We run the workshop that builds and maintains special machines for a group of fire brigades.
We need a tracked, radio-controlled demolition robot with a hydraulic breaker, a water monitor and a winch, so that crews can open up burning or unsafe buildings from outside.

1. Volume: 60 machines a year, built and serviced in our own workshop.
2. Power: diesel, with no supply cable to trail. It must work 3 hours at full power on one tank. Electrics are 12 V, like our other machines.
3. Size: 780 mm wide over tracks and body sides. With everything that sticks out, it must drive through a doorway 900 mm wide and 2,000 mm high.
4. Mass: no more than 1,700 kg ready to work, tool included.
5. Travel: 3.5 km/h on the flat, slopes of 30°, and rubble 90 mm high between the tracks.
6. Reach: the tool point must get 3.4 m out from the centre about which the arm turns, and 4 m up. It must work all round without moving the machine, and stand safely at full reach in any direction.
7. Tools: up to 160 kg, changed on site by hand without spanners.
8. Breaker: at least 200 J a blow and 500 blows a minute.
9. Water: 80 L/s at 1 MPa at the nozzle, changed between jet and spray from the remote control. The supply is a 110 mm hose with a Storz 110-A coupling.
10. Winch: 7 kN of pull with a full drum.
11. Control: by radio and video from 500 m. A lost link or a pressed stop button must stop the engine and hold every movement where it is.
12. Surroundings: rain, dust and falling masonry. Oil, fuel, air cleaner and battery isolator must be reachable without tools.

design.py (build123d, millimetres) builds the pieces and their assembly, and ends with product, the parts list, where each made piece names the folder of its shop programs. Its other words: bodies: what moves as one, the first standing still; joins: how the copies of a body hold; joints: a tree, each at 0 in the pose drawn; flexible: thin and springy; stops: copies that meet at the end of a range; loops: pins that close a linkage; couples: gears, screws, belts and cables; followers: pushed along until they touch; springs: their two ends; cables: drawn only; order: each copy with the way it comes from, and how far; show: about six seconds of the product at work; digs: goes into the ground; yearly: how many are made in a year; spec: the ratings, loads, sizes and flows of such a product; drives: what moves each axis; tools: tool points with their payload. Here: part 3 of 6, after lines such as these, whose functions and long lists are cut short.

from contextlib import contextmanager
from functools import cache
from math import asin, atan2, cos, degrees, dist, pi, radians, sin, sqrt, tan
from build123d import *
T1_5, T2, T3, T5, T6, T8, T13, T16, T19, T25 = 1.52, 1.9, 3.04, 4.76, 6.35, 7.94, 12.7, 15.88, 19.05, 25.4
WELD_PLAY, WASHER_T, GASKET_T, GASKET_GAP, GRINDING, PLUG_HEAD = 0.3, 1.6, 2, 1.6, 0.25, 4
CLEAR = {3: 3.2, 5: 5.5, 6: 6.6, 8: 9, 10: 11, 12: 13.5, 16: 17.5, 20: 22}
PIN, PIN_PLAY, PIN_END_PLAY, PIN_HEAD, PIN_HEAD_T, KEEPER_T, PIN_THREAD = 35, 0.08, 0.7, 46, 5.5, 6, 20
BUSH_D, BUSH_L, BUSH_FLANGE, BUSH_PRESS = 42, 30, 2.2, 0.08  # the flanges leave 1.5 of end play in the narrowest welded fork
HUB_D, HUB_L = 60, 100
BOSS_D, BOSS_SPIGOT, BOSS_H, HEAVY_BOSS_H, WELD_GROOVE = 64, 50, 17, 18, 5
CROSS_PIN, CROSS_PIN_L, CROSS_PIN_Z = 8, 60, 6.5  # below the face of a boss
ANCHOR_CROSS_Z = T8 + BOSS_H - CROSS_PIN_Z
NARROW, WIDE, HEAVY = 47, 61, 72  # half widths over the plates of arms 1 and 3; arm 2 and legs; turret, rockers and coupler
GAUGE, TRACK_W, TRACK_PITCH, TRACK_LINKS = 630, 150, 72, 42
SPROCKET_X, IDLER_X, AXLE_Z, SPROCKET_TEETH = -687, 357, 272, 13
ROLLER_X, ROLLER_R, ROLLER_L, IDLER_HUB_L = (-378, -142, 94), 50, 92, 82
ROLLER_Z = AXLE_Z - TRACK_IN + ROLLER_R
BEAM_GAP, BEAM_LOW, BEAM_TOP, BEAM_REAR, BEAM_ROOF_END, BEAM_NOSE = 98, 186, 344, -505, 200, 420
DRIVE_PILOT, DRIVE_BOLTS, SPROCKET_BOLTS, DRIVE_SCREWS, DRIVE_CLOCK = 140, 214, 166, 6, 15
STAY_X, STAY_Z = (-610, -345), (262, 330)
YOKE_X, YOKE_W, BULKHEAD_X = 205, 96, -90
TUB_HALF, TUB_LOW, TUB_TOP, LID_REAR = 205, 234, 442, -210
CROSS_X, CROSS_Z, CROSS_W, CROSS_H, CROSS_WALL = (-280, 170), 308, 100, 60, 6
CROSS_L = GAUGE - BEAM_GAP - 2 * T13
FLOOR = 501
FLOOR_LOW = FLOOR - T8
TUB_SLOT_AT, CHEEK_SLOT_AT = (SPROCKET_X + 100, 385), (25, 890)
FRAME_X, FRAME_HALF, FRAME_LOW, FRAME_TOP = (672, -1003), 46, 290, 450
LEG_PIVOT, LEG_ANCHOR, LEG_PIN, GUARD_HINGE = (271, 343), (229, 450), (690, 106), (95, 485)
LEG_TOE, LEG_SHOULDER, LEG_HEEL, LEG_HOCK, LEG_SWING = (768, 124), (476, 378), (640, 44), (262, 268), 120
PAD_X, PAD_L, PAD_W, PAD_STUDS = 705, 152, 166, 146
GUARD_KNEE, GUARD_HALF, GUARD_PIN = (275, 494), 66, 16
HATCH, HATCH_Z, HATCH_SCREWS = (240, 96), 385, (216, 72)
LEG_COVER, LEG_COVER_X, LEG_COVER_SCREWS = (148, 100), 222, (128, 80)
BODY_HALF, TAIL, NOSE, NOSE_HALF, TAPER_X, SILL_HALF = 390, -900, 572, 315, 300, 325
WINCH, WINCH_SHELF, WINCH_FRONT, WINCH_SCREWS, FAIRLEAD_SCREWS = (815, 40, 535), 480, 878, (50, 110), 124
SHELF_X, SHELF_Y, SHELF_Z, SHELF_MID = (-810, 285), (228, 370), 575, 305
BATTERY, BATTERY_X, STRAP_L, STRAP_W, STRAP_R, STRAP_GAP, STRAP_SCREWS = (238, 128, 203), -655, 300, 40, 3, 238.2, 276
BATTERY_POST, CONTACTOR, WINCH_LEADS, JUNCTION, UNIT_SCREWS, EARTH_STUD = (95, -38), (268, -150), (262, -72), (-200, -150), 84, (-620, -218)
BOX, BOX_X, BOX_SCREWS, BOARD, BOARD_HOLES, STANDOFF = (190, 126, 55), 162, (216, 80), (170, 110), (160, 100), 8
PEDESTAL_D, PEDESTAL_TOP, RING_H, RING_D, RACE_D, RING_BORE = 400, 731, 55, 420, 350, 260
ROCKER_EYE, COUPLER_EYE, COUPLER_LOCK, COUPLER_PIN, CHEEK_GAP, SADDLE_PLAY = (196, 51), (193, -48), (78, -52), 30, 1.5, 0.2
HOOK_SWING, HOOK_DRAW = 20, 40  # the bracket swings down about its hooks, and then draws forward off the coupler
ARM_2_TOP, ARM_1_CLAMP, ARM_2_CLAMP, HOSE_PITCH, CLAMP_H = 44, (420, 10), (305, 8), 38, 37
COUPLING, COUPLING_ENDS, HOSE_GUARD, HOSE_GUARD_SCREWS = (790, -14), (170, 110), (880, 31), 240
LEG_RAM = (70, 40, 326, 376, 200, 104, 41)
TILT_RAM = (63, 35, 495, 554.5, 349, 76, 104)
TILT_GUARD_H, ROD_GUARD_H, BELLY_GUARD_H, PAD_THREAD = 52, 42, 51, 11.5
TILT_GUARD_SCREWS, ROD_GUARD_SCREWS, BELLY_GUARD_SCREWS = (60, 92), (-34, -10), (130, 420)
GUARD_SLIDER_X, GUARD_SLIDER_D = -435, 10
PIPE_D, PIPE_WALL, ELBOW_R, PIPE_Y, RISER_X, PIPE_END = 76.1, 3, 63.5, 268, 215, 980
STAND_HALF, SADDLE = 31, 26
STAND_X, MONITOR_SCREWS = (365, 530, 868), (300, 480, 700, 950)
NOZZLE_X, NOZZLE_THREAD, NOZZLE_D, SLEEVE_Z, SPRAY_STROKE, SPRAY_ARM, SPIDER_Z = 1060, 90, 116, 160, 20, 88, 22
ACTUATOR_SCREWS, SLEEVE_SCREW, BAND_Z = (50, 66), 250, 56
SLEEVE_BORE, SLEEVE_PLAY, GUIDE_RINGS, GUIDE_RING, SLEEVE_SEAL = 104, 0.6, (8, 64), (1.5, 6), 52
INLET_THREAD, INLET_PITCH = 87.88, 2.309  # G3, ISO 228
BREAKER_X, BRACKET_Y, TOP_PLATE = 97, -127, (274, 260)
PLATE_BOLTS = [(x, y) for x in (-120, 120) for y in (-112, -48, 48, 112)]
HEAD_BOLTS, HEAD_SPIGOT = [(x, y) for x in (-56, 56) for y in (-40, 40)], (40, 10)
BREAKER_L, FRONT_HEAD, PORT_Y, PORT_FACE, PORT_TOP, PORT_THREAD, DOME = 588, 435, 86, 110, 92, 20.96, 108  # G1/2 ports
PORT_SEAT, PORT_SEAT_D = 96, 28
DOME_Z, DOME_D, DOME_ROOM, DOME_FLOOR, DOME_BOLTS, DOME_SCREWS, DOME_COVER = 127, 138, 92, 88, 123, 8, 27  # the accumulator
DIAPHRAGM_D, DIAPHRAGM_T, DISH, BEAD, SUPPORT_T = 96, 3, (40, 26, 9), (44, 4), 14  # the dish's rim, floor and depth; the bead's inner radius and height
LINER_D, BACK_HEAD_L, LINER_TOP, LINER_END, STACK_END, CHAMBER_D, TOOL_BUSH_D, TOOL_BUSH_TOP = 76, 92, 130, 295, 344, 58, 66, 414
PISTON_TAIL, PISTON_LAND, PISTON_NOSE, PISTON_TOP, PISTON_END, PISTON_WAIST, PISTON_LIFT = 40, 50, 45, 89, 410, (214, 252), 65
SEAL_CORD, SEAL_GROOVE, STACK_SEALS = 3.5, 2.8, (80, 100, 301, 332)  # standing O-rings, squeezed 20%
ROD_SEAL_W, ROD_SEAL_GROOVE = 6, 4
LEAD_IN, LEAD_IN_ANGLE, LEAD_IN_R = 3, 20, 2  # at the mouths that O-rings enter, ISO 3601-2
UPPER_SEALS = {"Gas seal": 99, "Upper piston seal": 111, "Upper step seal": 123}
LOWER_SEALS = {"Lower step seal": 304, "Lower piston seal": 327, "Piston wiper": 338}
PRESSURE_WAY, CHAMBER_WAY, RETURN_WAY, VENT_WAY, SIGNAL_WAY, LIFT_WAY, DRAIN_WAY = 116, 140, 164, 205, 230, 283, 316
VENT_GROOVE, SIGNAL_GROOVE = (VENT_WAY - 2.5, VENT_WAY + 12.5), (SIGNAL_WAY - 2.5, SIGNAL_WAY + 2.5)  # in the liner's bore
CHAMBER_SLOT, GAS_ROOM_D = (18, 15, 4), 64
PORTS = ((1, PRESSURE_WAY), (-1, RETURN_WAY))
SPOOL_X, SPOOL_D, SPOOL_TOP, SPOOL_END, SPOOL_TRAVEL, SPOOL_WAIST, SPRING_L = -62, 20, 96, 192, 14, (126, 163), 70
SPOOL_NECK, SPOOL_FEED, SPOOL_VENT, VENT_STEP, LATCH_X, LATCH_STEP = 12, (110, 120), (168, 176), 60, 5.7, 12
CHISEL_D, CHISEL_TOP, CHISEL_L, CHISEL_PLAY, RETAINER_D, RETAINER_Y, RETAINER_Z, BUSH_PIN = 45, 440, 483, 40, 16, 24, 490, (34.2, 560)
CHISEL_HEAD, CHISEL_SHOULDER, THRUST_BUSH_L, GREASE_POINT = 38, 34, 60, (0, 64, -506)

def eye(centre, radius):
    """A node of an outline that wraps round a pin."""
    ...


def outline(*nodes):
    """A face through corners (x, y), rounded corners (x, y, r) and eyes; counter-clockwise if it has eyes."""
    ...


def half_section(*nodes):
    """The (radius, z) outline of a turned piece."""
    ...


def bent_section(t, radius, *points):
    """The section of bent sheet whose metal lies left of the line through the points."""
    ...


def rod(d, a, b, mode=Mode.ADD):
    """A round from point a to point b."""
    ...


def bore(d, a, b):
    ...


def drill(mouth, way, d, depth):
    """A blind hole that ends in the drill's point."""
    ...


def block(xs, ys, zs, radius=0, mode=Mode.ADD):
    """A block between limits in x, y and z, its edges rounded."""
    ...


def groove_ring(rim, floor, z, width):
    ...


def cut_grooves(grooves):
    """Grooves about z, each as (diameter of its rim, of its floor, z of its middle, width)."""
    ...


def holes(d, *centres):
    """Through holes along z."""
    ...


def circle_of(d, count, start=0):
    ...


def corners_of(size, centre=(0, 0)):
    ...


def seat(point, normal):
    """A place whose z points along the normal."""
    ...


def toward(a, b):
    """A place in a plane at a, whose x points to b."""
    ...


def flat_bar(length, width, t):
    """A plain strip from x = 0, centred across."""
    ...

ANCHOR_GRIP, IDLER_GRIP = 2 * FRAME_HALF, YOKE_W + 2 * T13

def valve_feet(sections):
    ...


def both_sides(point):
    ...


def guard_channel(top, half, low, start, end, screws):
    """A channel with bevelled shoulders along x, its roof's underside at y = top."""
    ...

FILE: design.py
def make_guard_slider():
    """Runs with its head on the tilt cylinder's barrel and its tip under the tilt guard"""
    low, high, r = TILT_RAM[0] / 2 + 5.2 - ROD_GUARD_H, TILT_GUARD_H - ROD_GUARD_H - 0.4, GUARD_SLIDER_D / 2 + 0.05
    with BuildPart() as part:
        revolve(half_section((0, low), (8, low), (9, low + 1), (9, 0), (r, 0), (r, high - 2), (r - 0.6, high), (0, high)))
    return part.part


def make_belly_guard():
    """Under the cylinder of arm 3."""
    return guard_channel(BELLY_GUARD_H, 47, -6, 70, 480, BELLY_GUARD_SCREWS)


def make_hose_clamp():
    with BuildPart() as part:
        block((-15, 15), (-42, 42), (0, CLAMP_H), 3)
        for side in (-1, 1):
            bore(28, (-15, side * HOSE_PITCH / 2, 18), (15, side * HOSE_PITCH / 2, 18))
        Hole(CLEAR[8] / 2)
    return part.part


def make_couplings():
    with BuildPart() as part:
        block((-15, 15), (-32, 32), (0, CLAMP_H), 3)
        for y, r, end in zip((HOSE_PITCH / 2, -HOSE_PITCH / 2), (17, 14), COUPLING_ENDS):
            section = outline((-60, 0), (end, 0), (end, r - 4), (end - 30, r - 4), (end - 30, r), (45, r), (45, r - 5), (30, r - 5), (30, r - 1), (-35, r - 1), (-35, r - 4), (-60, r - 4))
            revolve(Pos(0, y, 30) * section, Axis((0, y, 30), (1, 0, 0)))
        Hole(CLEAR[8] / 2)
        bore(15, (0, 0, CLAMP_H), (0, 0, 50))
    return part.part


def make_hose_guard():
    """A wing over the couplings."""
    with BuildPart() as part:
        extrude(Plane.YZ * bent_section(T3, 6, (-12, 0), (33, 0), (33, 82)), 145, both=True)
        holes(CLEAR[8], *circle_of(HOSE_GUARD_SCREWS, 2))
    return part.part


# ---------------------------------------------------------------- water monitor


def monitor_screws():
    return [(x, y) for x in MONITOR_SCREWS for y in (-42, 42)]


def make_monitor_base():
    with BuildPart() as part:
        extrude(outline(*[(x, y, 10) for x, y in ((275, -52), (975, -52), (975, 52), (275, 52))]), T6)
        holes(CLEAR[8], *monitor_screws())
    return part.part


STAND_H = PIPE_Y - ARM_2_TOP - T6


def make_pipe_stand():
    with BuildPart() as part:
        block((-STAND_HALF, STAND_HALF), (0, STAND_H - SADDLE), (0, T6))
        holes(PIPE_D, (0, STAND_H))
    return part.part


def make_stand_gusset():
    with BuildPart() as part:
        extrude(outline((-8, 0), (75, 0), (75, 8), (10, STAND_H - SADDLE), (-8, STAND_H - SADDLE)), T5)
    return part.part


def make_water_pipe():
    with BuildPart() as part:
        rod(PIPE_D, (0, 0, 0), (0, 0, PIPE_END - RISER_X - ELBOW_R))
        Hole(PIPE_D / 2 - PIPE_WALL)
    return part.part


def make_elbow():
    with BuildPart() as part:
        with BuildSketch(Plane.XZ), Locations((ELBOW_R, 0)):
            Circle(PIPE_D / 2)
            Circle(PIPE_D / 2 - PIPE_WALL, mode=Mode.SUBTRACT)
        revolve(revolution_arc=90)
    return part.part


def thread_relief(size):
    return [(size, size - 4, NOZZLE_X - PIPE_END - GASKET_GAP + 3, 6)]


def nipple(size):
    """Welded to an end of the pipe."""
    r, shoulder, end = size / 2, NOZZLE_X - PIPE_END - GASKET_GAP, NOZZLE_X - PIPE_END + SPIDER_Z
    with BuildPart() as part:
        revolve(half_section((35, 0), (PIPE_D / 2, 0), (41, 3), (41, 42), (51, 57), (51, shoulder), (r, shoulder), (r, end - 1.5), (r - 1.5, end), (35, end)))
        cut_grooves(thread_relief(size))
    return part.part


def make_pipe_nipple():
    """M90x2 for the nozzle."""
    return nipple(NOZZLE_THREAD)


def make_inlet_nipple():
    """G3 for the hose coupling"""
    return nipple(INLET_THREAD)


def make_pipe_gasket():
    """Squeezed 20% when the nipple's end seats"""
    with BuildPart() as part:
        rod(102, (0, 0, 0), (0, 0, GASKET_T))
        Hole(NOZZLE_THREAD / 2)
    return part.part


def make_hose_coupling():
    """For a 110 mm hose, which loses 0.65 MPa in 100 m at 80 L/s. The water is turned on and off at the fire engine"""
    r = INLET_THREAD / 2
    with BuildPart() as part:
        revolve(half_section((r, 0), (53, 0), (53, 20), (78, 30), (78, 54), (58, 54), (58, 46), (50, 46), (37, SPIDER_Z + 4), (37, SPIDER_Z), (r, SPIDER_Z)))
        for side in (-1, 1):
            block((-14, 14), (side * 66.5, side * 74), (54, 68))  # lugs 133 apart
    return part.part


def make_nozzle_body():
    r, thread, spigot = NOZZLE_D / 2, NOZZLE_THREAD / 2, (SLEEVE_BORE - SLEEVE_PLAY) / 2
    with BuildPart() as part:
        outside = [(thread, 0), (51, 0), (r, 22), (r, SLEEVE_Z), (spigot, SLEEVE_Z), (spigot, 247.5), (spigot - 1.2, 250)]
        inside = [(46, 250), (36, 232), (36, SPIDER_Z + T13), (thread - 1.1, SPIDER_Z + T13), (thread - 1.1, 23), (thread, 23)]
        revolve(half_section(*outside, *inside))
        for z in ACTUATOR_SCREWS:
            bore(5, (0, -r, z), (0, 12 - r, z))
    return part.part


SLEEVE_HOLE = Vector(0, -69, SLEEVE_SCREW - SLEEVE_Z)
SLEEVE_GROOVES = [(SLEEVE_BORE, SLEEVE_BORE - SLEEVE_PLAY + 2 * deep, z, wide) for deep, z, wide in ((3.1, SLEEVE_SEAL, 4.8), *[(GUIDE_RING[0] + 0.08, z, GUIDE_RING[1] + 0.2) for z in GUIDE_RINGS])]


def make_nozzle_sleeve():
    """Slides forward to close the spray into a jet."""
    with BuildPart() as part:
        revolve(half_section((53, 0), (61, 0), (72, 44), (72, BAND_Z), (69, BAND_Z), (69, 118), (67, 122), (61, 122), (SLEEVE_BORE / 2, 104), (SLEEVE_BORE / 2, 1)))
        cut_grooves(SLEEVE_GROOVES)
        bore(6, SLEEVE_HOLE, SLEEVE_HOLE + (0, 10, 0))
        bore(5, SLEEVE_HOLE, SLEEVE_HOLE + (0, 13, 0))
    return part.part


def make_guide_ring():
    """A strip curled into its groove; the sleeve rides on two, clear of the body's anodised spigot"""
    outside = SLEEVE_GROOVES[1][1]
    with BuildPart() as part:
        add(groove_ring(outside, outside - 2 * GUIDE_RING[0], 0, GUIDE_RING[1]))
        block((0, outside), (-1.5, 1.5), (-GUIDE_RING[1], GUIDE_RING[1]), mode=Mode.SUBTRACT)
    return part.part


def make_nozzle_band():
    """A bumper ring, pressed on the sleeve."""
    with BuildPart() as part:
        revolve(half_section((69.5, 0), (74, 0), (76, 2), (76, 22), (74, 24), (68.96, 24), (68.96, 1.5)))
    return part.part


def make_nozzle_spider():
    """Carries the baffle"""
    with BuildPart() as part:
        with BuildSketch():
            Circle(43.4)
            Circle(36, mode=Mode.SUBTRACT)
            Circle(12)
            with PolarLocations(22, 3):
                Rectangle(32, 8)
        extrude(amount=T13)
        Hole(CLEAR[8] / 2)
    return part.part


def make_nozzle_baffle():
    """Leaves a ring of 2000 mm2: 80 L/s at 1 MPa."""
    with BuildPart() as part:
        revolve(half_section((4, 0), (11, 0), (12, 1), (12, 194), (40, 220), (40, 228), (14, 230), (12, 238), (0, 238), (0, 24), (4, 24)))
    return part.part


def make_spray_actuator():
    with BuildPart() as part:
        block((-12, 12), (-66, -50), (40, 150))
        block((-22, 22), (-SPRAY_ARM - 22, -64), (76, 156), 8)
        rod(22, (0, -SPRAY_ARM - 2, 150), (0, -SPRAY_ARM - 2, 215))
        Hole(NOZZLE_D / 2)
        bore(10.1, (0, -SPRAY_ARM, 170), (0, -SPRAY_ARM, 215))
        bore(14.1, (0, -SPRAY_ARM, 150), (0, -SPRAY_ARM, 158 + SPRAY_STROKE))
        for z in ACTUATOR_SCREWS:
            bore(CLEAR[5], (0, -70, z), (0, -50, z))
    return part.part


def make_spray_rod():
    with BuildPart() as part:
        rod(10, (0, -SPRAY_ARM, 150), (0, -SPRAY_ARM, SLEEVE_SCREW))
        rod(14, (0, -SPRAY_ARM, 150), (0, -SPRAY_ARM, 158))
        rod(15, (0, -69, SLEEVE_SCREW), (0, -96, SLEEVE_SCREW))
        bore(CLEAR[6], (0, -69, SLEEVE_SCREW), (0, -96, SLEEVE_SCREW))
    return part.part


# ---------------------------------------------------------------- coupler and breaker


def make_coupler_plate():
    with BuildPart() as part:
        extrude(outline(eye((0, 0), 38), (50, -100, 25), (170, -100, 25), eye(COUPLER_EYE, 40), eye((125, 2), 30), (65, 14, 40)), T19)
        holes(BOSS_SPIGOT + WELD_PLAY, (0, 0), COUPLER_EYE)
        holes(COUPLER_PIN, COUPLER_LOCK)
    return part.part


def make_coupler_web():
    return flat_bar(90, 2 * (HEAVY - T19), T13)


def make_bracket_cheek():
    """The coupler picks it up by the hook with its front boss and swings its rear boss into the saddle; one pin between them locks both."""
    r, (x, y) = BOSS_D / 2 + SADDLE_PLAY, COUPLER_EYE
    tip, throat = x - HOOK_DRAW + r + 1, x - HOOK_DRAW - r - 1
    with BuildPart() as part:
        hook = [(232, BRACKET_Y), (x + r + 26, y - 30, 30), (x + r + 26, y + r + 24, 50), (tip, y + r + 24, 10), (tip, y + r, 3), (x, y + r), (x, y - r)]
        saddle = [(0, -8), (-r, 0), (-r, 24, 3), (-54, 24, 16), (-54, -40, 60), (-36, BRACKET_Y)]
        extrude(outline(*hook, (throat, y - r, r), (throat, 28, 14), (95, 28, 14), (70, -8, 14), *saddle), T16)
        holes(2 * r, (0, 0), COUPLER_EYE)
        holes(COUPLER_PIN, COUPLER_LOCK)
    return part.part


COUPLER_GRIP = 2 * (HEAVY + CHEEK_GAP + T16)
LINCH_Z = -COUPLER_GRIP - 4.5


def make_coupler_pin(cross=True):
    """Its taper draws the bracket home."""
    r, end = COUPLER_PIN / 2 - 0.05, LINCH_Z - 20
    with BuildPart() as part:
        revolve(half_section((0, end), (r - 3, end), (r, end + 12), (r, 0), (21, 0), (21, 8), (19, 10), (0, 10)))
        if cross:
            bore(8, (PIN, 0, LINCH_Z), (-PIN, 0, LINCH_Z))
    return part.part


def make_linch_pin():
    with BuildPart() as part:
        rod(7.8, (-18, 0, 0), (15, 0, 0))
        block((15, 29), (-6, 6), (-4, 4), 2)
    return part.part


def make_linch_ring():
    """Hinged on the linch pin's head, it snaps down round the end of the coupler's pin. Its two hinge legs are left out"""
    with BuildPart() as part, Locations((2, 0, -5.7)):
        Torus(21, 1.7)
    return part.part


def tool_plate(t):
    """Notched at both sides for the hoses."""
    with BuildPart() as part:
        with BuildSketch():
            RectangleRounded(*TOP_PLATE, 10)
            for side in (-1, 1):
                add(outline((-60, side * 135), (-35, side * 98, 15), (35, side * 98, 15), (60, side * 135)), mode=Mode.SUBTRACT)
        extrude(amount=t)
        holes(CLEAR[16], *PLATE_BOLTS)
    return part.part


def make_bracket_plate():
    """Open over the gas valve and the four screws of the top plate."""
    with BuildPart() as part:
        add(tool_plate(T19))
        holes(HEAD_SPIGOT[0], (0, 0))
        holes(33, *HEAD_BOLTS)
    return part.part


def make_breaker_top_plate():
    """Centred on the back head. Prying and oil pull at one of its M20 screws with 31 kN, against 140 kN of preload on bare faces."""
    with BuildPart() as part:
        add(tool_plate(T19))
        Hole(HEAD_SPIGOT[0] / 2 + 0.2)
        holes(CLEAR[20], *HEAD_BOLTS)
    return part.part


def cast_section(depth, rear, front, half, rear_r, front_r):
    """A section of the breaker's body, drafted both ways from the parting at y = 0."""
    lean = half * tan(radians(2))
    return Pos(0, 0, -depth) * outline((front, 0), (front - lean, half, front_r), (lean - rear, half, rear_r), (-rear, 0), (lean - rear, -half, rear_r), (front - lean, -half, front_r))


def breaker_casting(stock=0):
    """The outside of the one-piece body, with drafted stock on its machined faces."""
    column = [(-stock, 88, 107, 71, 18, 50), (6, 88, 107, 71, 18, 50), (13, 83, 105, 68, 15, 47), (26, 80, 104, 66, 14, 46), (250, 76, 98, 62, 14, 46), (275, 74, 84, 61, 14, 36), (310, 71, 73, 60, 14, 26), (370, 65, 64, 59, 14, 18), (FRONT_HEAD + 5, 60, 60, 58, 14, 16)]
    head = [(FRONT_HEAD - 6, 58, 58, 55, 10, 10), (FRONT_HEAD + 4, 68, 70, 64, 12, 12), (BREAKER_L + stock, 64, 70, 64, 12, 12)]
    with BuildPart() as part:
        for rows in (column, head):
            loft([cast_section(*row) for row in rows], ruled=True)
        accumulator = outline((-50, 0), (-50, 58), (-68, 71, 8), (-DOME - stock / 2, 71), (-DOME - 1.2 * stock, 0))
        revolve(Pos(0, 0, -DOME_Z) * accumulator, Axis((0, 0, -DOME_Z), (1, 0, 0)))
        ports = outline((-62, -PORT_TOP, 14), (0, -PORT_TOP - 118, 26), (62, -PORT_TOP, 14))
        extrude(Plane.XZ * ports, PORT_FACE, both=True, taper=2)
        lugs = [outline((-50, -FRONT_HEAD - 8), (-94, -FRONT_HEAD - 18, 14), (-94, -RETAINER_Z - 18, 14), (-50, -RETAINER_Z - 55)), outline((-60, -180), (-102, -180), (-102, -225, 8), (-60, -262))]
        for lug, half in zip(lugs, (46, 22)):
            extrude(Plane.XZ * lug, half, both=True, taper=2)
        if stock:
            ends = [(0, stock), (120, -0.2), (120, 0.2 - BREAKER_L), (0, -BREAKER_L - stock), (-120, 0.2 - BREAKER_L), (-120, -0.2)]
            extrude(Plane.YZ * outline(*ends), 150, both=True, mode=Mode.INTERSECT)
    return part.part


def breaker_cores(prints=0):
    """The accumulator's oil room, the lightening hole in front and the two ports"""
    yield Solid.make_cylinder(DOME_ROOM / 2, DOME - DOME_FLOOR + prints, Plane((-DOME_FLOOR, 0, -DOME_Z), z_dir=(-1, 0, 0)))
    yield Solid.make_cylinder(13, 85 + prints, Plane((70, 0, -85)))
    for side, z in PORTS:
        yield Solid.make_cylinder(7, z - PORT_TOP + prints, Plane((0, side * PORT_Y, -z)))


def cored_ways():
    """Pressure down the front to the lower chamber, the signal from the liner to the foot of the spool, the lower seals' drain to the return,
    and the slot from the spool to the upper chamber"""
    routes = (
        (14, 0, ((25, PRESSURE_WAY), (58, PRESSURE_WAY), (58, LIFT_WAY), (25, LIFT_WAY))),
        (10, 0, ((-25, SIGNAL_WAY), (SPOOL_X, SIGNAL_WAY), (SPOOL_X, SPOOL_END - 6))),
        (10, 135, ((25, VENT_WAY), (56, VENT_WAY), (56, DRAIN_WAY), (25, DRAIN_WAY))),
    )
    with BuildPart() as ways:
        for d, angle, corners in routes:
            with BuildLine(Plane.XZ.rotated((0, 0, angle))) as path:
                FilletPolyline(*[(x, -depth) for x, depth in corners], radius=12)
            with BuildSketch(Plane(path.line @ 0, z_dir=path.line % 0)):
                Circle(d / 2)
            sweep(path=path.line)
        with BuildSketch(Plane.YZ.offset(SPOOL_X)), Locations((0, -CHAMBER_WAY)):
            RectangleRounded(*CHAMBER_SLOT)
        extrude(amount=30)
        for z in (PRESSURE_WAY, CHAMBER_WAY, RETURN_WAY, VENT_WAY, SIGNAL_WAY, LIFT_WAY, DRAIN_WAY):
            revolve(half_section((30, 13 - z), (30, -13 - z), (LINER_D / 2 + 2.5, -7.2 - z), (LINER_D / 2 + 2.5, 7.2 - z)))  # so that no port's edge cuts an O-ring
    return ways.solids()


LOCK_PIN, DRIFT_POCKET, EXPANDER = (-77, -RETAINER_Z + 6), (52, 20, 60), (16, 14)
PLUG_SEAT, OIL_PLUGS = 22, [(x, side * (PORT_FACE - PLUG_HEAD), -z) for side, way in PORTS for x, z in ((0, way), (-32, PORT_TOP + 20), (32, PORT_TOP + 20))]  # cross drillings and spare ports


def breaker_drillings():
    """(mouth, direction, drill, depth, thread, its depth) of the oil and grease ways, retainer holes and tapped holes."""
    drillings = [((x, y, 0), (0, 0, -1), 17.5, 44, 20, 36) for x, y in HEAD_BOLTS]
    drillings += [((-DOME_FLOOR, 0, -z), (1, 0, 0), 14, 56, 0, 0) for z in (PRESSURE_WAY, CHAMBER_WAY, RETURN_WAY)]
    drillings += [((-DOME_FLOOR, 0, -z), (1, 0, 0), *EXPANDER, 0, 0) for z in (CHAMBER_WAY, RETURN_WAY)]
    drillings += [((-DOME, y, z - DOME_Z), (1, 0, 0), 6.8, 20, 8, 16) for y, z in circle_of(DOME_BOLTS, DOME_SCREWS, 22.5)]
    drillings += [((x, y, z), (0, -y / abs(y), 0), 14.5, 20 if x else abs(y) - 32, 16, 15) for x, y, z in OIL_PLUGS]
    drillings += [(GREASE_POINT, (0, -1, 0), 5, GREASE_POINT[1] - 30, 6, 9)]  # into the room between the tool bushes
    for side, z in PORTS:
        drillings += [((0, side * PORT_Y, -PORT_SEAT), (0, 0, -1), 19, z + 4 - PORT_SEAT, PORT_THREAD, 15)]
        drillings += [((-96, side * RETAINER_Y, -RETAINER_Z), (1, 0, 0), RETAINER_D, 146, 0, 0), ((72, side * RETAINER_Y, -RETAINER_Z), (-1, 0, 0), 8, 26, 0, 0)]
    return drillings + [((LOCK_PIN[0], 47, LOCK_PIN[1]), (0, -1, 0), 10, 94, 0, 0), *[((BUSH_PIN[0], side * 64, -BUSH_PIN[1]), (0, -side, 0), 10, 66, 0, 0) for side in (-1, 1)]]


SEALED_BORES = ((0, LINER_D), (SPOOL_X, SPOOL_D))  # (x, diameter)


def lead_in(diameter):
    """The cone at a bore's mouth that closes an O-ring, rounded into the bore."""
    r, flare = diameter / 2, LEAD_IN * tan(radians(LEAD_IN_ANGLE))
    return Solid.revolve(half_section((0, 0), (0, -2 * LEAD_IN), (r, -2 * LEAD_IN), (r, -LEAD_IN, LEAD_IN_R), (r + flare, 0)), 360, Axis.Z)

def make_breaker_body():
    ways = cored_ways()
    with BuildPart() as part:
        add(breaker_casting())
        add([*breaker_cores(), *ways], mode=Mode.SUBTRACT)
        bore(LINER_D, (0, 0, 0), (0, 0, -STACK_END))
        bore(CHAMBER_D, (0, 0, 0), (0, 0, -BREAKER_L))
        bore(TOOL_BUSH_D, (0, 0, -TOOL_BUSH_TOP), (0, 0, -BREAKER_L))
        for size, short in ((SPOOL_D, 1), (SPOOL_D - 0.5, 0)):
            bore(size, (SPOOL_X, 0, 0), (SPOOL_X, 0, short - SPOOL_END))
        add([Pos(x, 0, 0) * lead_in(size) for x, size in SEALED_BORES], mode=Mode.SUBTRACT)
        bore(DIAPHRAGM_D, (-DOME, 0, -DOME_Z), (SUPPORT_T - DOME, 0, -DOME_Z))
        for side, _ in PORTS:
            bore(PORT_SEAT_D, (0, side * PORT_Y, -PORT_TOP), (0, side * PORT_Y, -PORT_SEAT))
        for x, y, z in OIL_PLUGS:
            bore(PLUG_SEAT, (x, y, z), (x, 2 * y, z))
        for mouth, way, d, depth, size, tapped in breaker_drillings():
            drill(mouth, way, d, depth)
            if size:
                bore(size, mouth, Vector(mouth) + Vector(way) * tapped)
        with BuildSketch(Plane.YZ.offset(DRIFT_POCKET[2])), Locations((-RETAINER_Y, -RETAINER_Z), (RETAINER_Y, -RETAINER_Z)):
            SlotOverall(*DRIFT_POCKET[:2], rotation=90)
        extrude(amount=15, mode=Mode.SUBTRACT)
    return part.part


def support_holes():
    return [(0, 0), *[p for ring in range(1, 5) for p in circle_of(11 * ring, 6 * ring)]]


def support_blank():
    (rim, floor, deep), r = DISH, (DIAPHRAGM_D + BUSH_PRESS) / 2
    with BuildPart() as part:
        revolve(half_section((0, -SUPPORT_T), (r - 0.3, -SUPPORT_T), (r, 0.3 - SUPPORT_T), (r, -BEAD[1]), (BEAD[0], -BEAD[1]), (BEAD[0], 0, 1), (rim, 0, 3), (floor, -deep), (0, -deep)))
    return part.part


def make_diaphragm_support():
    """Pressed down on a bored step. Its dish backs the diaphragm when the oil is off, and its rim locks the bead"""
    with BuildPart() as part:
        add(support_blank())
        holes(2.5, *support_holes())
    return part.part


def make_diaphragm():
    """A moulded cup with a bead, and a button that covers the support's holes. At 120 bar it has taken in 33 of its 60 cm3 and stands about flat"""
    (rim, floor, deep), r, t = DISH, DIAPHRAGM_D / 2, DIAPHRAGM_T
    with BuildPart() as part:
        under = [(0, -deep), (floor, -deep), (rim, 0), (BEAD[0], 0), (BEAD[0], -BEAD[1]), (r, -BEAD[1])]
        revolve(half_section(*under, (r, t), (rim - 1, t), (floor - 1, t - deep), (floor - 3, t + 2 - deep), (0, t + 2 - deep)))
    return part.part


def make_accumulator_cover():
    """Holds nitrogen at 55 bar. It seats on the body, and its recess squeezes the diaphragm's rim by 20%."""
    (rim, floor, deep), r, recess, gap = DISH, DOME_D / 2, DIAPHRAGM_D / 2, 0.8 * DIAPHRAGM_T
    with BuildPart() as part:
        revolve(half_section((5, deep + 4), (floor, deep + 4), (rim, gap, 3), (recess, gap), (recess, 0), (r, 0), (r, DOME_COVER - 1), (r - 1, DOME_COVER), (5, DOME_COVER)))
        holes(CLEAR[8], *circle_of(DOME_BOLTS, DOME_SCREWS, 22.5))
    return part.part


# The breaker's cycle at 12 MPa. Oil always stands under the land (373 mm2, 4.5 kN) and lifts the piston against the nitrogen (2.6 to 4.1 kN, warm).
# 52 mm above the chisel the land uncovers the signal groove: the spool rises and lets oil into the upper chamber (707 mm2, 8.5 kN), and the
# piston strikes with about 240 J. There its waist vents the signal groove, the spring drops the spool, and the upper chamber empties: about 630
# blows a minute at 36 L/min. With no work under the chisel the piston drops 10 mm further, covers the lower ports and stops on the trapped oil.


def sleeve_section(length, *inside, stock=0):
    """The outside of a piece of the stack in the breaker's bore, from its top at z = 0, and then its inside."""
    r = LINER_D / 2 - 0.03
    return half_section((r - 0.5, -length), (r + stock, 0.5 + stock - length), (r + stock, -0.5 - stock), (r - 0.5, 0), *inside)


def gallery(z, width, deep=5):
    """A groove round a piece of the stack."""
    return (LINER_D - 0.06, LINER_D - 2 * deep, z, width)


def seal_grooves(top, shaft, inner, outer):
    return [gallery(top - depth, 5, SEAL_GROOVE) for depth in outer] + [(shaft, shaft + 2 * ROD_SEAL_GROOVE, top - depth, ROD_SEAL_W + 0.4) for depth in inner.values()]


# At each end of the piston a step seal takes the pressure ahead of a U-cup. The lower pair is drained to the return between them; the upper pair
# is relieved at each lift, when its chamber is open to the return. A gas seal faces the nitrogen, and a wiper the chisel's dust.
BACK_HEAD_GROOVES = [gallery(-STACK_SEALS[0], 5, SEAL_GROOVE)]
UPPER_GLAND_GROOVES = [gallery(BACK_HEAD_L - PRESSURE_WAY, 14, 7), *seal_grooves(BACK_HEAD_L, PISTON_TAIL, UPPER_SEALS, STACK_SEALS[1:2])]
LOWER_GLAND_GROOVES = [(PISTON_NOSE, PISTON_NOSE + 4, LINER_END - DRAIN_WAY, 5), *seal_grooves(LINER_END, PISTON_NOSE, LOWER_SEALS, STACK_SEALS[2:])]


def liner_grooves(stock):
    outside = [gallery(LINER_TOP - way, 10) for way in (CHAMBER_WAY, SIGNAL_WAY, LIFT_WAY)] + [gallery(LINER_TOP - (RETURN_WAY + VENT_WAY) / 2, VENT_WAY - RETURN_WAY + 12, 3)]
    inside = [waist(PISTON_LAND - 2 * stock, PISTON_LAND + 6, LINER_TOP, depths) for depths in (VENT_GROOVE, SIGNAL_GROOVE)]
    return [(rim + 2 * stock, *rest) for rim, *rest in outside] + inside


def make_back_head():
    """Holds the nitrogen over the piston, charged cold to 16.5 bar"""
    with BuildPart() as part:
        r, high = HEAD_SPIGOT[0] / 2, HEAD_SPIGOT[1]
        revolve(sleeve_section(BACK_HEAD_L, (r, 0), (r, high - 1), (r - 1, high), (5, high), (5, -14), (GAS_ROOM_D / 2, -14), (GAS_ROOM_D / 2, -BACK_HEAD_L)))
        cut_grooves(BACK_HEAD_GROOVES)
    return part.part


def gland(shaft, length, grooves):
    r = shaft / 2
    with BuildPart() as part:
        revolve(sleeve_section(length, (r + 1, 0), (r, -1), (r, -length)))
        cut_grooves(grooves)
    return part.part


def make_seal_retainer():
    return gland(PISTON_TAIL, LINER_TOP - BACK_HEAD_L, UPPER_GLAND_GROOVES)


def make_lower_seal_retainer():
    with BuildPart() as part:
        add(gland(PISTON_NOSE, STACK_END - LINER_END, LOWER_GLAND_GROOVES))
        bore(4, (0, 0, LINER_END - DRAIN_WAY), (0, LINER_D, LINER_END - DRAIN_WAY))
    return part.part


def lip_seal(shaft):
    """A U-cup, open toward +z; its lips are drawn spread, as they press on shaft and groove."""
    r, out, z = shaft / 2, shaft / 2 + ROD_SEAL_GROOVE, ROD_SEAL_W / 2
    with BuildPart() as part:
        revolve(half_section((r + 0.1, -z), (out - 0.1, -z), (out + 0.3, z), (out - 1.1, z), ((r + out) / 2, 0), (r + 1.1, z), (r - 0.3, z)))
    return part.part


def step_seal(shaft):
    """A stepped PTFE ring with the O-ring that presses it on, drawn as one; the pressure is toward +z"""
    r, out, z = shaft / 2, shaft / 2 + ROD_SEAL_GROOVE, ROD_SEAL_W / 2
    with BuildPart() as part:
        revolve(half_section((r + 0.3, -z), (r + 1.6, -z), (out + 0.5, -1), (out + 0.5, 1), (r + 1.6, z), (r + 0.6, z), (r + 0.6, 1), (r - 0.1, 1)))
    return part.part


def make_liner(stock=0):
    """stock: left a side for grinding."""
    r, relief, length = PISTON_LAND / 2 - stock, LINER_TOP - CHAMBER_WAY - 6, LINER_END - LINER_TOP
    with BuildPart() as part:
        revolve(sleeve_section(length, (28, 0), (28, relief), (r, relief), (r, -length), stock=stock))
        cut_grooves(liner_grooves(stock))
        for way, d, ports in ((CHAMBER_WAY, 9, 8), (VENT_WAY, 4, 4), (SIGNAL_WAY, 4, 4), (LIFT_WAY, 9, 4)):
            for x, y in circle_of(2 * LINER_D, ports, 180 / ports):
                bore(d, (0, 0, LINER_TOP - way), (x, y, LINER_TOP - way))
    return part.part


def piston_rounds():
    """(diameter, top, bottom) of tail, land and nose."""
    steps = [PISTON_TOP - depth for depth in (PISTON_TOP, LINER_TOP + PISTON_LIFT, LINER_END, PISTON_END)]
    return [(d - 0.06, top, bottom) for d, top, bottom in zip((PISTON_TAIL, PISTON_LAND, PISTON_NOSE), steps, steps[1:])]


def waist(rim, floor, top, depths):
    """A groove between two depths, in a piece that begins at the depth top."""
    return (rim, floor, top - sum(depths) / 2, depths[1] - depths[0])


def piston_grooves(stock):
    return [waist(PISTON_LAND - 0.06 + 2 * stock, PISTON_NOSE, PISTON_TOP, PISTON_WAIST)]


def make_piston(stock=0):
    with BuildPart() as part:
        for diameter, top, bottom in piston_rounds():
            rod(diameter + 2 * stock, (0, 0, top), (0, 0, bottom))
        ends = part.edges().filter_by(GeomType.CIRCLE).sort_by(Axis.Z)
        chamfer([ends[0], ends[-1]], 2 + stock)
        cut_grooves(piston_grooves(stock))
    return part.part


def o_ring(inside, cord=SEAL_CORD):
    with BuildPart() as part:
        Torus((inside + cord) / 2, cord / 2)
    return part.part


VENT_Z, FOOT_Z = SPOOL_TOP - sum(SPOOL_VENT) / 2, SPOOL_TOP - SPOOL_END
SPOOL_DRILLINGS = (
    # The vent, from the spring's room to the return
    ((0, 0, 0), (0, 0, -1), 8, VENT_STEP),
    ((0, 0, -VENT_STEP), (0, 0, -1), 6, 3 - VENT_Z - VENT_STEP),
    ((0, 9, VENT_Z), (0, -1, 0), 5, 18),
    # The latch, from the foot to the waist, whose pressure throws the spool right over and holds it there
    ((LATCH_X, 0, FOOT_Z), (0, 0, 1), 3, LATCH_STEP),
    ((LATCH_X, 0, FOOT_Z + LATCH_STEP), (0, 0, 1), 2.5, SPOOL_END - SPOOL_WAIST[1] + 1 - LATCH_STEP),
)


def spool_grooves(stock):
    rim = SPOOL_D - 0.04 + 2 * stock
    return [waist(rim, floor, SPOOL_TOP, depths) for floor, depths in ((SPOOL_NECK, SPOOL_FEED), (SPOOL_NECK, SPOOL_WAIST), (17, SPOOL_VENT))]


def spool_blank(stock=0):
    with BuildPart() as part:
        rod(SPOOL_D - 0.04 + 2 * stock, (0, 0, 0), (0, 0, SPOOL_TOP - SPOOL_END))
        chamfer(part.edges().filter_by(GeomType.CIRCLE), 1.2 + stock)
        cut_grooves(spool_grooves(stock))
    return part.part


def make_spool():
    """Its waist joins the upper chamber to the return, or when it rises, to the pressure. While it is down, the accumulator fills
    through the groove in its upper land"""
    with BuildPart() as part:
        add(spool_blank())
        for drilling in SPOOL_DRILLINGS:
            drill(*drilling)
    return part.part


SPRING_D, SPRING_WIRE, SPRING_COILS, SPRING_FREE = 18, 2.5, 16, 83  # 6.7 N/mm: 87 N fitted, 180 N with the spool up


def make_spool_spring():
    with BuildPart() as part:
        rod(SPRING_D, (0, 0, 0), (0, 0, SPRING_L))
        Hole(SPRING_D / 2 - SPRING_WIRE)
    return part.part


STOP_GROOVES = [(SPOOL_D - 0.06, 16, SPRING_L - SPOOL_TOP + 10, 4)]


def make_spool_stop():
    """Shuts the spool's bore under the top plate; its stem guides the spring."""
    r, shoulder, end = SPOOL_D / 2 - 0.03, SPRING_L - SPOOL_TOP, SPOOL_TRAVEL - SPOOL_TOP
    with BuildPart() as part:
        revolve(half_section((0, end), (5.8, end), (6.2, end + 1), (6.2, shoulder), (r - 0.5, shoulder), (r, shoulder + 1), (r, -1), (r - 1, 0), (0, 0)))
        cut_grooves(STOP_GROOVES)
    return part.part


def make_expander_plug():
    """Sits on the drilling's step; its ball is driven in and spreads the sleeve into the wall"""
    r, length = EXPANDER[0] / 2, EXPANDER[1]
    with BuildPart() as part:
        revolve(half_section((0, -length), (r, -length), (r, 0), (r - 1.5, 0), (r - 1.5, -4), (0, -1.5)))
    return part.part


FERRULE = ((0, 0, 12), (0, 22, 62))


def make_hose_fitting():
    with BuildPart() as part:
        with BuildSketch(Plane.XY.offset(2.5)):
            RegularPolygon(13.5, 6, major_radius=False)
        extrude(amount=11.5)
        rod(26, (0, 0, 0), (0, 0, 2.5))  # sealing collar, ISO 1179
        rod(PORT_THREAD, (0, 0, 0), (0, 0, -12))
        start, end = map(Vector, FERRULE)
        rod(20, start, end)
        rod(33, start + (end - start) * 0.3, end)
        bore(12, (0, 0, -14), (0, 0, 13))
        bore(11, start, end)
    return part.part


def make_gas_valve():
    with BuildPart() as part:
        with BuildSketch():
            RegularPolygon(7, 6, major_radius=False)
        extrude(amount=7)
        rod(10, (0, 0, -10), (0, 0, 16))
    return part.part


TOOL_BUSH_FIT, TOOL_BUSH_BORE, WIPER_Z = TOOL_BUSH_D + 0.08, CHISEL_D + 0.3, -42


def thrust_bore(stock=0):
    """The inside of the upper bush from the top down, with the cone on which the chisel's shoulder seats."""
    small, large, cone = CHISEL_HEAD / 2 + 0.15, TOOL_BUSH_BORE / 2, TOOL_BUSH_TOP - CHISEL_TOP + CHISEL_PLAY - CHISEL_SHOULDER - 0.15
    return [(small - stock, 0), (small - stock, cone), (large - stock, cone + small - large), (large - stock, 0.6 + stock - THRUST_BUSH_L)]


def make_upper_tool_bush(stock=0):
    """Guide and thrust ring in one: it passes the feed force from the chisel's shoulder to the step in the body."""
    out = TOOL_BUSH_FIT / 2
    with BuildPart() as part:
        revolve(half_section((TOOL_BUSH_BORE / 2 + 0.6, -THRUST_BUSH_L), (out + stock, -THRUST_BUSH_L), (out + stock, -2 - 2 * stock), (out - 1, 0), *thrust_bore(stock)))
    return part.part


def bush_grooves(stock):
    """For the lock pin, the wiper and the chisel paste."""
    inside = TOOL_BUSH_BORE - 2 * stock
    lock = (TOOL_BUSH_FIT + 2 * stock, 2 * BUSH_PIN[0] - 10.4, BREAKER_L - BUSH_PIN[1], 11)
    return [lock, (inside, CHISEL_D + 2 * ROD_SEAL_GROOVE, WIPER_Z, ROD_SEAL_W + 0.4), *[(inside, CHISEL_D + 3, z, 4) for z in (5, 50)]]


def make_lower_tool_bush(stock=0):
    r, out = TOOL_BUSH_BORE / 2, TOOL_BUSH_FIT / 2
    with BuildPart() as part:
        revolve(half_section((r + 0.6, -52), (35, -52), (39, -48), (39, 0), (out + stock, 0), (out + stock, 73 - 2 * stock), (out - 1, 75), (r - stock, 75), (r - stock, stock - 51.4)))
        cut_grooves(bush_grooves(stock))
    return part.part


CHISEL_POINT, RETAINER_PLAY = (5, 55), 0.1


def make_chisel():
    """A moil point with a thrust shoulder. The retainers lie in its two flats, whose round ends catch them over 31 mm when it drops."""
    r, head = CHISEL_D / 2, CHISEL_HEAD / 2
    run = CHISEL_PLAY + 3
    with BuildPart() as part:
        revolve(half_section((0, -CHISEL_L), (CHISEL_POINT[0], -CHISEL_L), (r, CHISEL_POINT[1] - CHISEL_L), (r, head - r - CHISEL_SHOULDER), (head, -CHISEL_SHOULDER), (head, -3), (head - 2, 0), (0, 0)))
        with BuildSketch(Plane.YZ), Locations(*both_sides((RETAINER_Y - 0.2, CHISEL_TOP - RETAINER_Z - run / 2))):
            SlotCenterToCenter(run, RETAINER_D - RETAINER_PLAY, rotation=90)
        extrude(amount=r, both=True, mode=Mode.SUBTRACT)
    return part.part


def make_retainer(stock=0):
    with BuildPart() as part:
        rod(RETAINER_D - RETAINER_PLAY + 2 * stock, (0, 0, 0), (0, 0, 122))
        chamfer(part.edges().filter_by(GeomType.CIRCLE), 1 + stock)
    return part.part


# ---------------------------------------------------------------- putting it together

MACHINE = Rot(0, 0, -90)  # forward is -y
SIDE_VIEW, END_VIEW, OVER = Plane.XZ.location, Plane.YZ.location, Rot(180, 0, 0)
UP, DOWN, AHEAD, BEHIND, LEFT, RIGHT = (0, 0, 1), (0, 0, -1), (1, 0, 0), (-1, 0, 0), (0, 1, 0), (0, -1, 0)
places, bodies, joins, order, joints, loops, springs = {}, {}, [], [], [], [], []
benches = [(MACHINE, "chassis", order)]


def point(frame, *xyz):
    return [round(v, 3) for v in (frame * Pos(*xyz)).position]


def heading(frame, way):
    return [round(v, 6) + 0.0 for v in (frame * Pos(*way)).position - frame.position]


@contextmanager
def stage(frame=Location(), body=None, group=None, way=UP, travel=300, path=None, turn=None):
    """What is put inside lies in this frame and moves with this body; a group is built aside and then brought in as one.
    turn: (centre, angle) of a swing about z by which it leaves its place."""
    outer, outer_body, outer_steps = benches[-1]
    frame, steps = outer * frame, [] if group else outer_steps
    benches.append((frame, body or outer_body, steps))
    yield frame
    benches.pop()
    if group:
        move = {"path": [heading(frame, leg) for leg in path]} if path else {"from": heading(frame, way), "travel": travel}
        if turn:
            move["turn"] = {"at": point(frame, *turn[0]), "axis": heading(frame, UP), "angle": turn[1]}
        outer_steps += [{"group": group, "steps": steps}, {"put": ["@" + group], **move}]


def put(piece, *spots, way=None, travel=60, body=None, same_step=False, in_place=None, **held):
    """Adds copies, each from its own +z or from way; held names their joins, such as weld=[copies]."""
    frame, usual_body, steps = benches[-1]
    names, first = [], len(steps)
    for spot in spots or [Location()]:
        places.setdefault(piece, []).append(frame * spot)
        name = f"{piece}-{len(places[piece])}"
        names.append(name)
        bodies.setdefault(body or usual_body, []).append(name)
        joins.extend([name, other, how] for how, others in held.items() for other in others)
        move = {"in_place": in_place} if in_place else {"from": heading(frame, way) if way else heading(frame * spot, UP), "travel": travel}
        if same_step or (len(steps) > first and steps[-1].get("from") == move.get("from")):
            steps[-1]["put"].append(name)
        else:
            steps.append({"put": [name], **move})
    return names


def hinge(name, on, moves, at, limits=None, **more):
    """A joint about the z of the present frame."""
    frame = benches[-1][0]
    joints.append({"name": name, "type": "hinge", "on": on, "moves": moves, "at": point(frame, *at), "axis": heading(frame, UP), **({"range": limits} if limits else {}), **more})


def slide(name, on, moves, frame, way, limits, **more):
    joints.append({"name": name, "type": "slide", "on": on, "moves": moves, "at": point(frame, 0, 0), "axis": heading(frame, way), "range": limits, **more})


def close_loop(first, second, at):
    frame = benches[-1][0]
    loops.append({"between": [first, second], "at": point(frame, *at), "axis": heading(frame, UP)})


def facing_out(at, half):
    return Pos(*at, half), Pos(*at, -half) * OVER


def web(a, b):
    """Stands a flat bar across a link's plane from a toward b, its metal to the left."""
    return toward(a, b) * Rot(-90, 0, 0)


def weld_box(side_plate, half, webs, bosses, hubs=(), boss_piece="Boss", hub_piece="Hub", t=T8):
    """Two side plates with webs between them, bosses outside and bushed hubs through both; hubs: (centre, angle of the nipple)."""
    far = put(side_plate, Pos(0, 0, -half))
    between = [put(piece, place, way=UP, weld=far)[0] for piece, place in webs]
    near = put(side_plate, Pos(0, 0, half - t), weld=between)
    tubes = [put(hub_piece, Pos(*at) * Rot(0, 0, angle - 90), travel=120, weld=far + near) for at, angle in hubs]
    for k, plate in enumerate((near, far)):
        put(boss_piece, *[facing_out(at, half)[k] for at in bosses], weld=plate)
    for tube, (at, angle) in zip(tubes, hubs):
        fit_out_hub(tube, at, angle)


def fit_out_hub(tube, at, angle):
    put("Bush", *facing_out(at, HUB_L / 2), travel=40, press=tube)
    put("Grease nipple", Pos(*at) * Rot(0, 0, angle) * Pos(HUB_D / 2, 0) * Rot(0, 90, 0), travel=12)


def pin(piece, at, half, turned=False, keeper=("Leg keeper", "Keeper screw"), cross=CROSS_PIN_Z, angle=0):
    """A pin from one side, and its keeper and screw from the other; angle: of the cross hole in its boss."""
    head = Pos(*at) * Rot(0, 0, angle) * facing_out((0, 0), half)[turned]
    tail = head * Pos(0, 0, -2 * half - PIN_END_PLAY) * OVER
    shaft = put(piece, head, travel=2 * half + 5)
    if cross:
        put("Cross pin", head * seat((0, 0, -cross), AHEAD), travel=BOSS_D, press=shaft)
    put(keeper[0], tail, travel=10)
    put(keeper[1], tail * Pos(0, 0, KEEPER_T), travel=22)


def fit_ram(name, piece, ram, on, foot, top, way, moves):
    """A cylinder between two pins, with its joints."""
    at, length = toward(foot, top), dist(foot, top)
    with stage(at) as frame:
        made_of = put(f"{piece} barrel", way=way, travel=200, body=f"{name} barrel") + put(f"{piece} rod", Pos(length, 0), body=f"{name} rod", same_step=True)
        hinge(f"{name} cylinder foot", on, f"{name} barrel", (0, 0))
        slide(f"{name} stroke", f"{name} barrel", f"{name} rod", frame, AHEAD, [round(ram[3] - length, 2), round(ram[3] + ram[4] - length, 2)])
        close_loop(f"{name} rod", moves, (length, 0))
    return made_of


def panel_mount(piece, place, t, *unit):
    """A fitting through a 22.5 hole with its nut behind; unit: (piece, place) of what comes with it."""
    put(piece, place)
    for other, spot in unit:
        put(other, place * spot, same_step=True)
    put("Panel nut", place * Pos(0, 0, -t) * OVER)


def fit_control_box(name, place):
    with stage(place):
        with stage(group=name):
            base = put("Box base")
            put("Standoff", *[Pos(*p) for p in corners_of(BOARD_HOLES)], way=DOWN, press=base)
            put("Driver board", Pos(0, 0, STANDOFF))
            put("Board screw", *[Pos(*p, STANDOFF + 1.6) for p in corners_of(BOARD_HOLES)])
            put("Box gasket", Pos(0, 0, T2))
            put("Limiter washer", *[Pos(*p, T2) for p in corners_of(BOX_SCREWS)])
            with stage(Pos(0, 0, T2 + WASHER_T), group=name + " cover"):
                put("Box cover")
                panel_mount("Harness gland", Pos(0, 0, BOX[2]), T1_5)
        put("Cap screw M6x12", *[Pos(*p, T2 + WASHER_T + T1_5) for p in corners_of(BOX_SCREWS)])


def fit_unit(piece, place, way=UP):
    put(piece, place, way=way, travel=300)
    put("Cap screw M6x12", *[place * Pos(*p, 4) for p in circle_of(UNIT_SCREWS, 2)], travel=20)


def fit_valve_bank(piece, sections, place):
    put(piece, place, travel=300)
    put("Cap screw M8x16", *[place * Pos(*p, 8) for p in valve_feet(sections)], travel=25)


def track_plane(side):
    """The middle plane of the left (1) or right (-1) track."""
    return Pos(0, side * GAUGE / 2, 0) * SIDE_VIEW


def leg_plane(x, side):
    return Pos(x, 0, 0) * Rot(0, 0, 90 - 90 * side) * END_VIEW


SIDES = {"left": 1, "right": -1}
LEGS = {f"{end} {name} leg": (x, side) for end, x in zip(("front", "rear"), FRAME_X) for name, side in SIDES.items()}


def weld_chassis():
    tub = put("Tub")
    crosses = put("Cross tube", *[Pos(x, CROSS_L / 2, CROSS_Z) * SIDE_VIEW for x in CROSS_X], travel=500, weld=tub)
    for name, side in SIDES.items():
        with stage(Pos(0, side * GAUGE / 2, 0), group=f"{name} track frame", way=(0, side, 0)):
            beam = put(f"{name.title()} beam")
            bulkhead = put("Bulkhead", Pos(BULKHEAD_X - T13, 0, AXLE_Z) * END_VIEW, way=(0, -side, 0), travel=120, weld=beam)
            plate = put("Drive plate", Pos(0, T13 / 2 - side * (BEAM_GAP + T13) / 2, 0) * SIDE_VIEW, way=(0, -side, 0), weld=beam + bulkhead)
            put("Track slider", Pos(ROLLER_X[1], T19 / 2, BEAM_TOP) * SIDE_VIEW, way=UP, weld=beam)
            put("Beam end", Pos(BEAM_REAR - T6, side * T6 / 2, (BEAM_TOP + BEAM_LOW) / 2) * END_VIEW, way=BEHIND, weld=beam + plate)
        joins.extend([plate[0], cross, "weld"] for cross in crosses)
        for z, way in zip(STAY_Z, (DOWN, UP)):
            put("Drive stay", Pos(STAY_X[0], side * (CROSS_L / 2 + TUB_HALF) / 2, z), way=way, travel=180, weld=tub + plate)
    for end, x, turn in zip(("front", "rear"), FRAME_X, (1, -1)):
        with stage(leg_plane(x, turn)):
            inner = put("Frame plate", Pos(0, 0, -FRAME_HALF), weld=tub)
            put("Leg boss", *[Pos(*at, T8 - FRAME_HALF) for at in both_sides(LEG_ANCHOR)], weld=inner)
            webs = put("Frame sill", web((-TUB_HALF, FRAME_LOW + 8), (0, FRAME_LOW + 8)), way=UP, weld=inner)
            webs += put("Frame cap", web((140, FRAME_TOP - 8), (0, FRAME_TOP - 8)), way=UP, weld=inner)
            with stage(group=f"{end} frame plate"):
                outer = put("Frame plate", Pos(0, 0, FRAME_HALF - T8), weld=webs)
                put("Leg boss", *[Pos(*at, FRAME_HALF - T8) * OVER for at in both_sides(LEG_ANCHOR)], weld=outer)
    lid = put("Tub lid", Pos(0, 0, TUB_TOP), weld=tub)
    pedestal = put("Pedestal", Pos(0, 0, TUB_TOP + T8), weld=lid)
    floor = put("Floor", Pos(0, 0, FLOOR_LOW), travel=300, weld=tub + pedestal)
    put("Slew seat", Pos(0, 0, PEDESTAL_TOP), weld=pedestal)
    put("Post", *[Pos(x, 0, 0) * END_VIEW for x in (TAIL + T2, NOSE - T2 - T6)], way=UP, weld=floor)
    put("Battery tray", Pos(BATTERY_X, SHELF_MID, SHELF_Z), weld=put("Shelf", weld=floor))
    put("Deck bearer", *[Rot(0, 0, turn) * Pos(0, T13 / 2, 0) * SIDE_VIEW for turn in (-45, 45)], way=BEHIND, weld=pedestal)


FAIRLEAD = Pos(WINCH_FRONT, WINCH[1], WINCH_SHELF + 14) * END_VIEW


def fit_legs():
    for name, (x, side) in LEGS.items():
        inward = x * side < 0
        with stage(leg_plane(x, side)):
            hinge(name, "chassis", name, LEG_PIVOT, [0, LEG_SWING])
            with stage(body=name, group=name, way=(0.97, -0.25, 0)):
                belly = toward(LEG_HOCK, LEG_HEEL) * Pos(30, 5) * Rot(-90, 0, 0)
                far = put("Leg side", Pos(0, 0, -WIDE))
                webs = put("Leg back", web(LEG_TOE, LEG_SHOULDER) * Pos(-1, 0), way=UP, weld=far) + put("Leg belly", belly, way=UP, weld=far)
                near = put("Leg side", Pos(0, 0, WIDE - T8), weld=webs)
                sole = Pos(PAD_X, LEG_HEEL[1] - T8) * Rot(-90, 0, 0)
                put("Sole", sole, way=RIGHT, weld=far + near)
                for k, plate in enumerate((near, far)):
                    put("Leg boss", *[facing_out(at, WIDE)[k] for at in (LEG_PIVOT, LEG_PIN)], weld=plate)
                with stage(belly * Pos(LEG_COVER_X, 0) * OVER):
                    put("Leg cover")
                    put("Cover screw", *[Pos(*p, T2) for p in corners_of(LEG_COVER_SCREWS)], travel=14)
                put("Foot pad", sole, way=RIGHT)
                put("Nut M8", *[sole * Pos(0, y, T8) for y in (-PAD_STUDS / 2, PAD_STUDS / 2)], travel=12)
                fit_ram(name, "Leg", LEG_RAM, name, LEG_PIN, LEG_ANCHOR, AHEAD, "chassis")
                pin("Leg pin", LEG_PIN, WIDE + BOSS_H, inward)
            with stage(body=name):
                pin("Leg pin", LEG_PIVOT, WIDE + BOSS_H, inward)
            pin("Anchor pin", LEG_ANCHOR, FRAME_HALF, inward, cross=ANCHOR_CROSS_Z)
            put("Leg guard", way=LEFT, travel=120, body=name + " guard")
            hinge(name + " guard", "chassis", name + " guard", GUARD_HINGE, [0, 100])
            head = facing_out(GUARD_HINGE, GUARD_HALF + 0.25)[inward]
            put("Guard pin", head, travel=145)
            put("E clip", head * Pos(0, 0, -2 * GUARD_HALF - 1.83) * Rot(0, 0, 90 if inward else -90), way=LEFT, travel=25)


def weld_leg_hubs():
    for k, (x, side) in enumerate(LEGS.values()):
        with stage(leg_plane(x, side)):
            put("Leg hub", Pos(*LEG_PIVOT) * Rot(0, 0, 150), way=(0, 0, x * side / abs(x)), travel=110, weld=[f"Frame plate-{k // 2 * 2 + n}" for n in (1, 2)])
    for k, (x, side) in enumerate(LEGS.values()):
        with stage(leg_plane(x, side)):
            fit_out_hub([f"Leg hub-{k + 1}"], LEG_PIVOT, 240)
    with stage(SIDE_VIEW):
        put("Tub grommet", *facing_out(TUB_SLOT_AT, TUB_HALF), travel=15, glue=["Tub-1"])
    put("Floor grommet", Pos(*WINCH_LEADS, FLOOR), glue=["Floor-1"])
    for x, turn, plate in zip(FRAME_X, (1, -1), ("Frame plate-1", "Frame plate-3")):
        put("Frame grommet", leg_plane(x, turn) * Pos(0, HATCH_Z, -FRAME_HALF) * OVER, travel=15, glue=[plate])


def fit_tracks():
    for name, side in SIDES.items():
        outward = OVER if side > 0 else Location()
        with stage(track_plane(side)):
            with stage(Pos(IDLER_X, AXLE_Z), group=f"{name} yoke", path=[(25, 0, 0), (0, -200, 0)]):
                back = Pos(YOKE_X - IDLER_X, 0) * Rot(0, -90, 0)
                put("Yoke arm", Pos(0, 0, YOKE_W / 2 - T6), Pos(0, 0, -YOKE_W / 2), way=AHEAD, weld=put("Yoke back", back))
                put("Tensioner", back * Pos(0, 0, T19))
            for k, x in enumerate(ROLLER_X):
                roller = f"{name} roller {k + 1}"
                with stage(Pos(x, ROLLER_Z)):
                    put("Roller", way=RIGHT, travel=80, body=roller)
                    put("Roller axle", same_step=True)
                    put("Bolt M12x30", outward * Pos(0, 0, -BEAM_GAP / 2 - T13) * OVER, outward * Pos(0, 0, BEAM_GAP / 2 + T6), travel=35)
                    hinge(roller, "chassis", roller, (0, 0))
            with stage(Pos(IDLER_X, AXLE_Z)):
                put("Idler wheel", way=RIGHT, travel=230, body=f"{name} idler")
                put("Idler hub", same_step=True)
                hinge(f"{name} idler", "chassis", f"{name} idler", (0, 0))
                put("Idler slide", *facing_out((0, 0), YOKE_W / 2), travel=20)
                with stage(outward):
                    pin("Idler pin", (0, 0), IDLER_GRIP / 2, keeper=("Keeper", "Keeper bolt"), cross=0)
            with stage(Pos(SPROCKET_X, AXLE_Z)):
                hinge(f"{name} track", "chassis", f"{name} sprocket", (0, 0))
                with stage(Rot(0, 90 + 90 * side, 0)):
                    flange = -BEAM_GAP / 2
                    clock = Rot(0, 0, -side * DRIVE_CLOCK)
                    put("Travel motor", clock * Pos(0, 0, flange), travel=120)
                    put("Travel hub", Pos(0, 0, -T19 / 2), body=f"{name} sprocket", same_step=True)
                    put("Cap screw M10x20", *[clock * Pos(*p, flange + 9) for p in circle_of(DRIVE_BOLTS, DRIVE_SCREWS)])
                    put("Sprocket", Pos(0, 0, -T19 / 2), travel=100, body=f"{name} sprocket")
                    put("Cap screw M10x30", *[Pos(*p, T19 / 2) for p in circle_of(SPROCKET_BOLTS, DRIVE_SCREWS)], body=f"{name} sprocket")
                put("Track", in_place="wound")  # endless, and levered over the idler with the tensioner let off
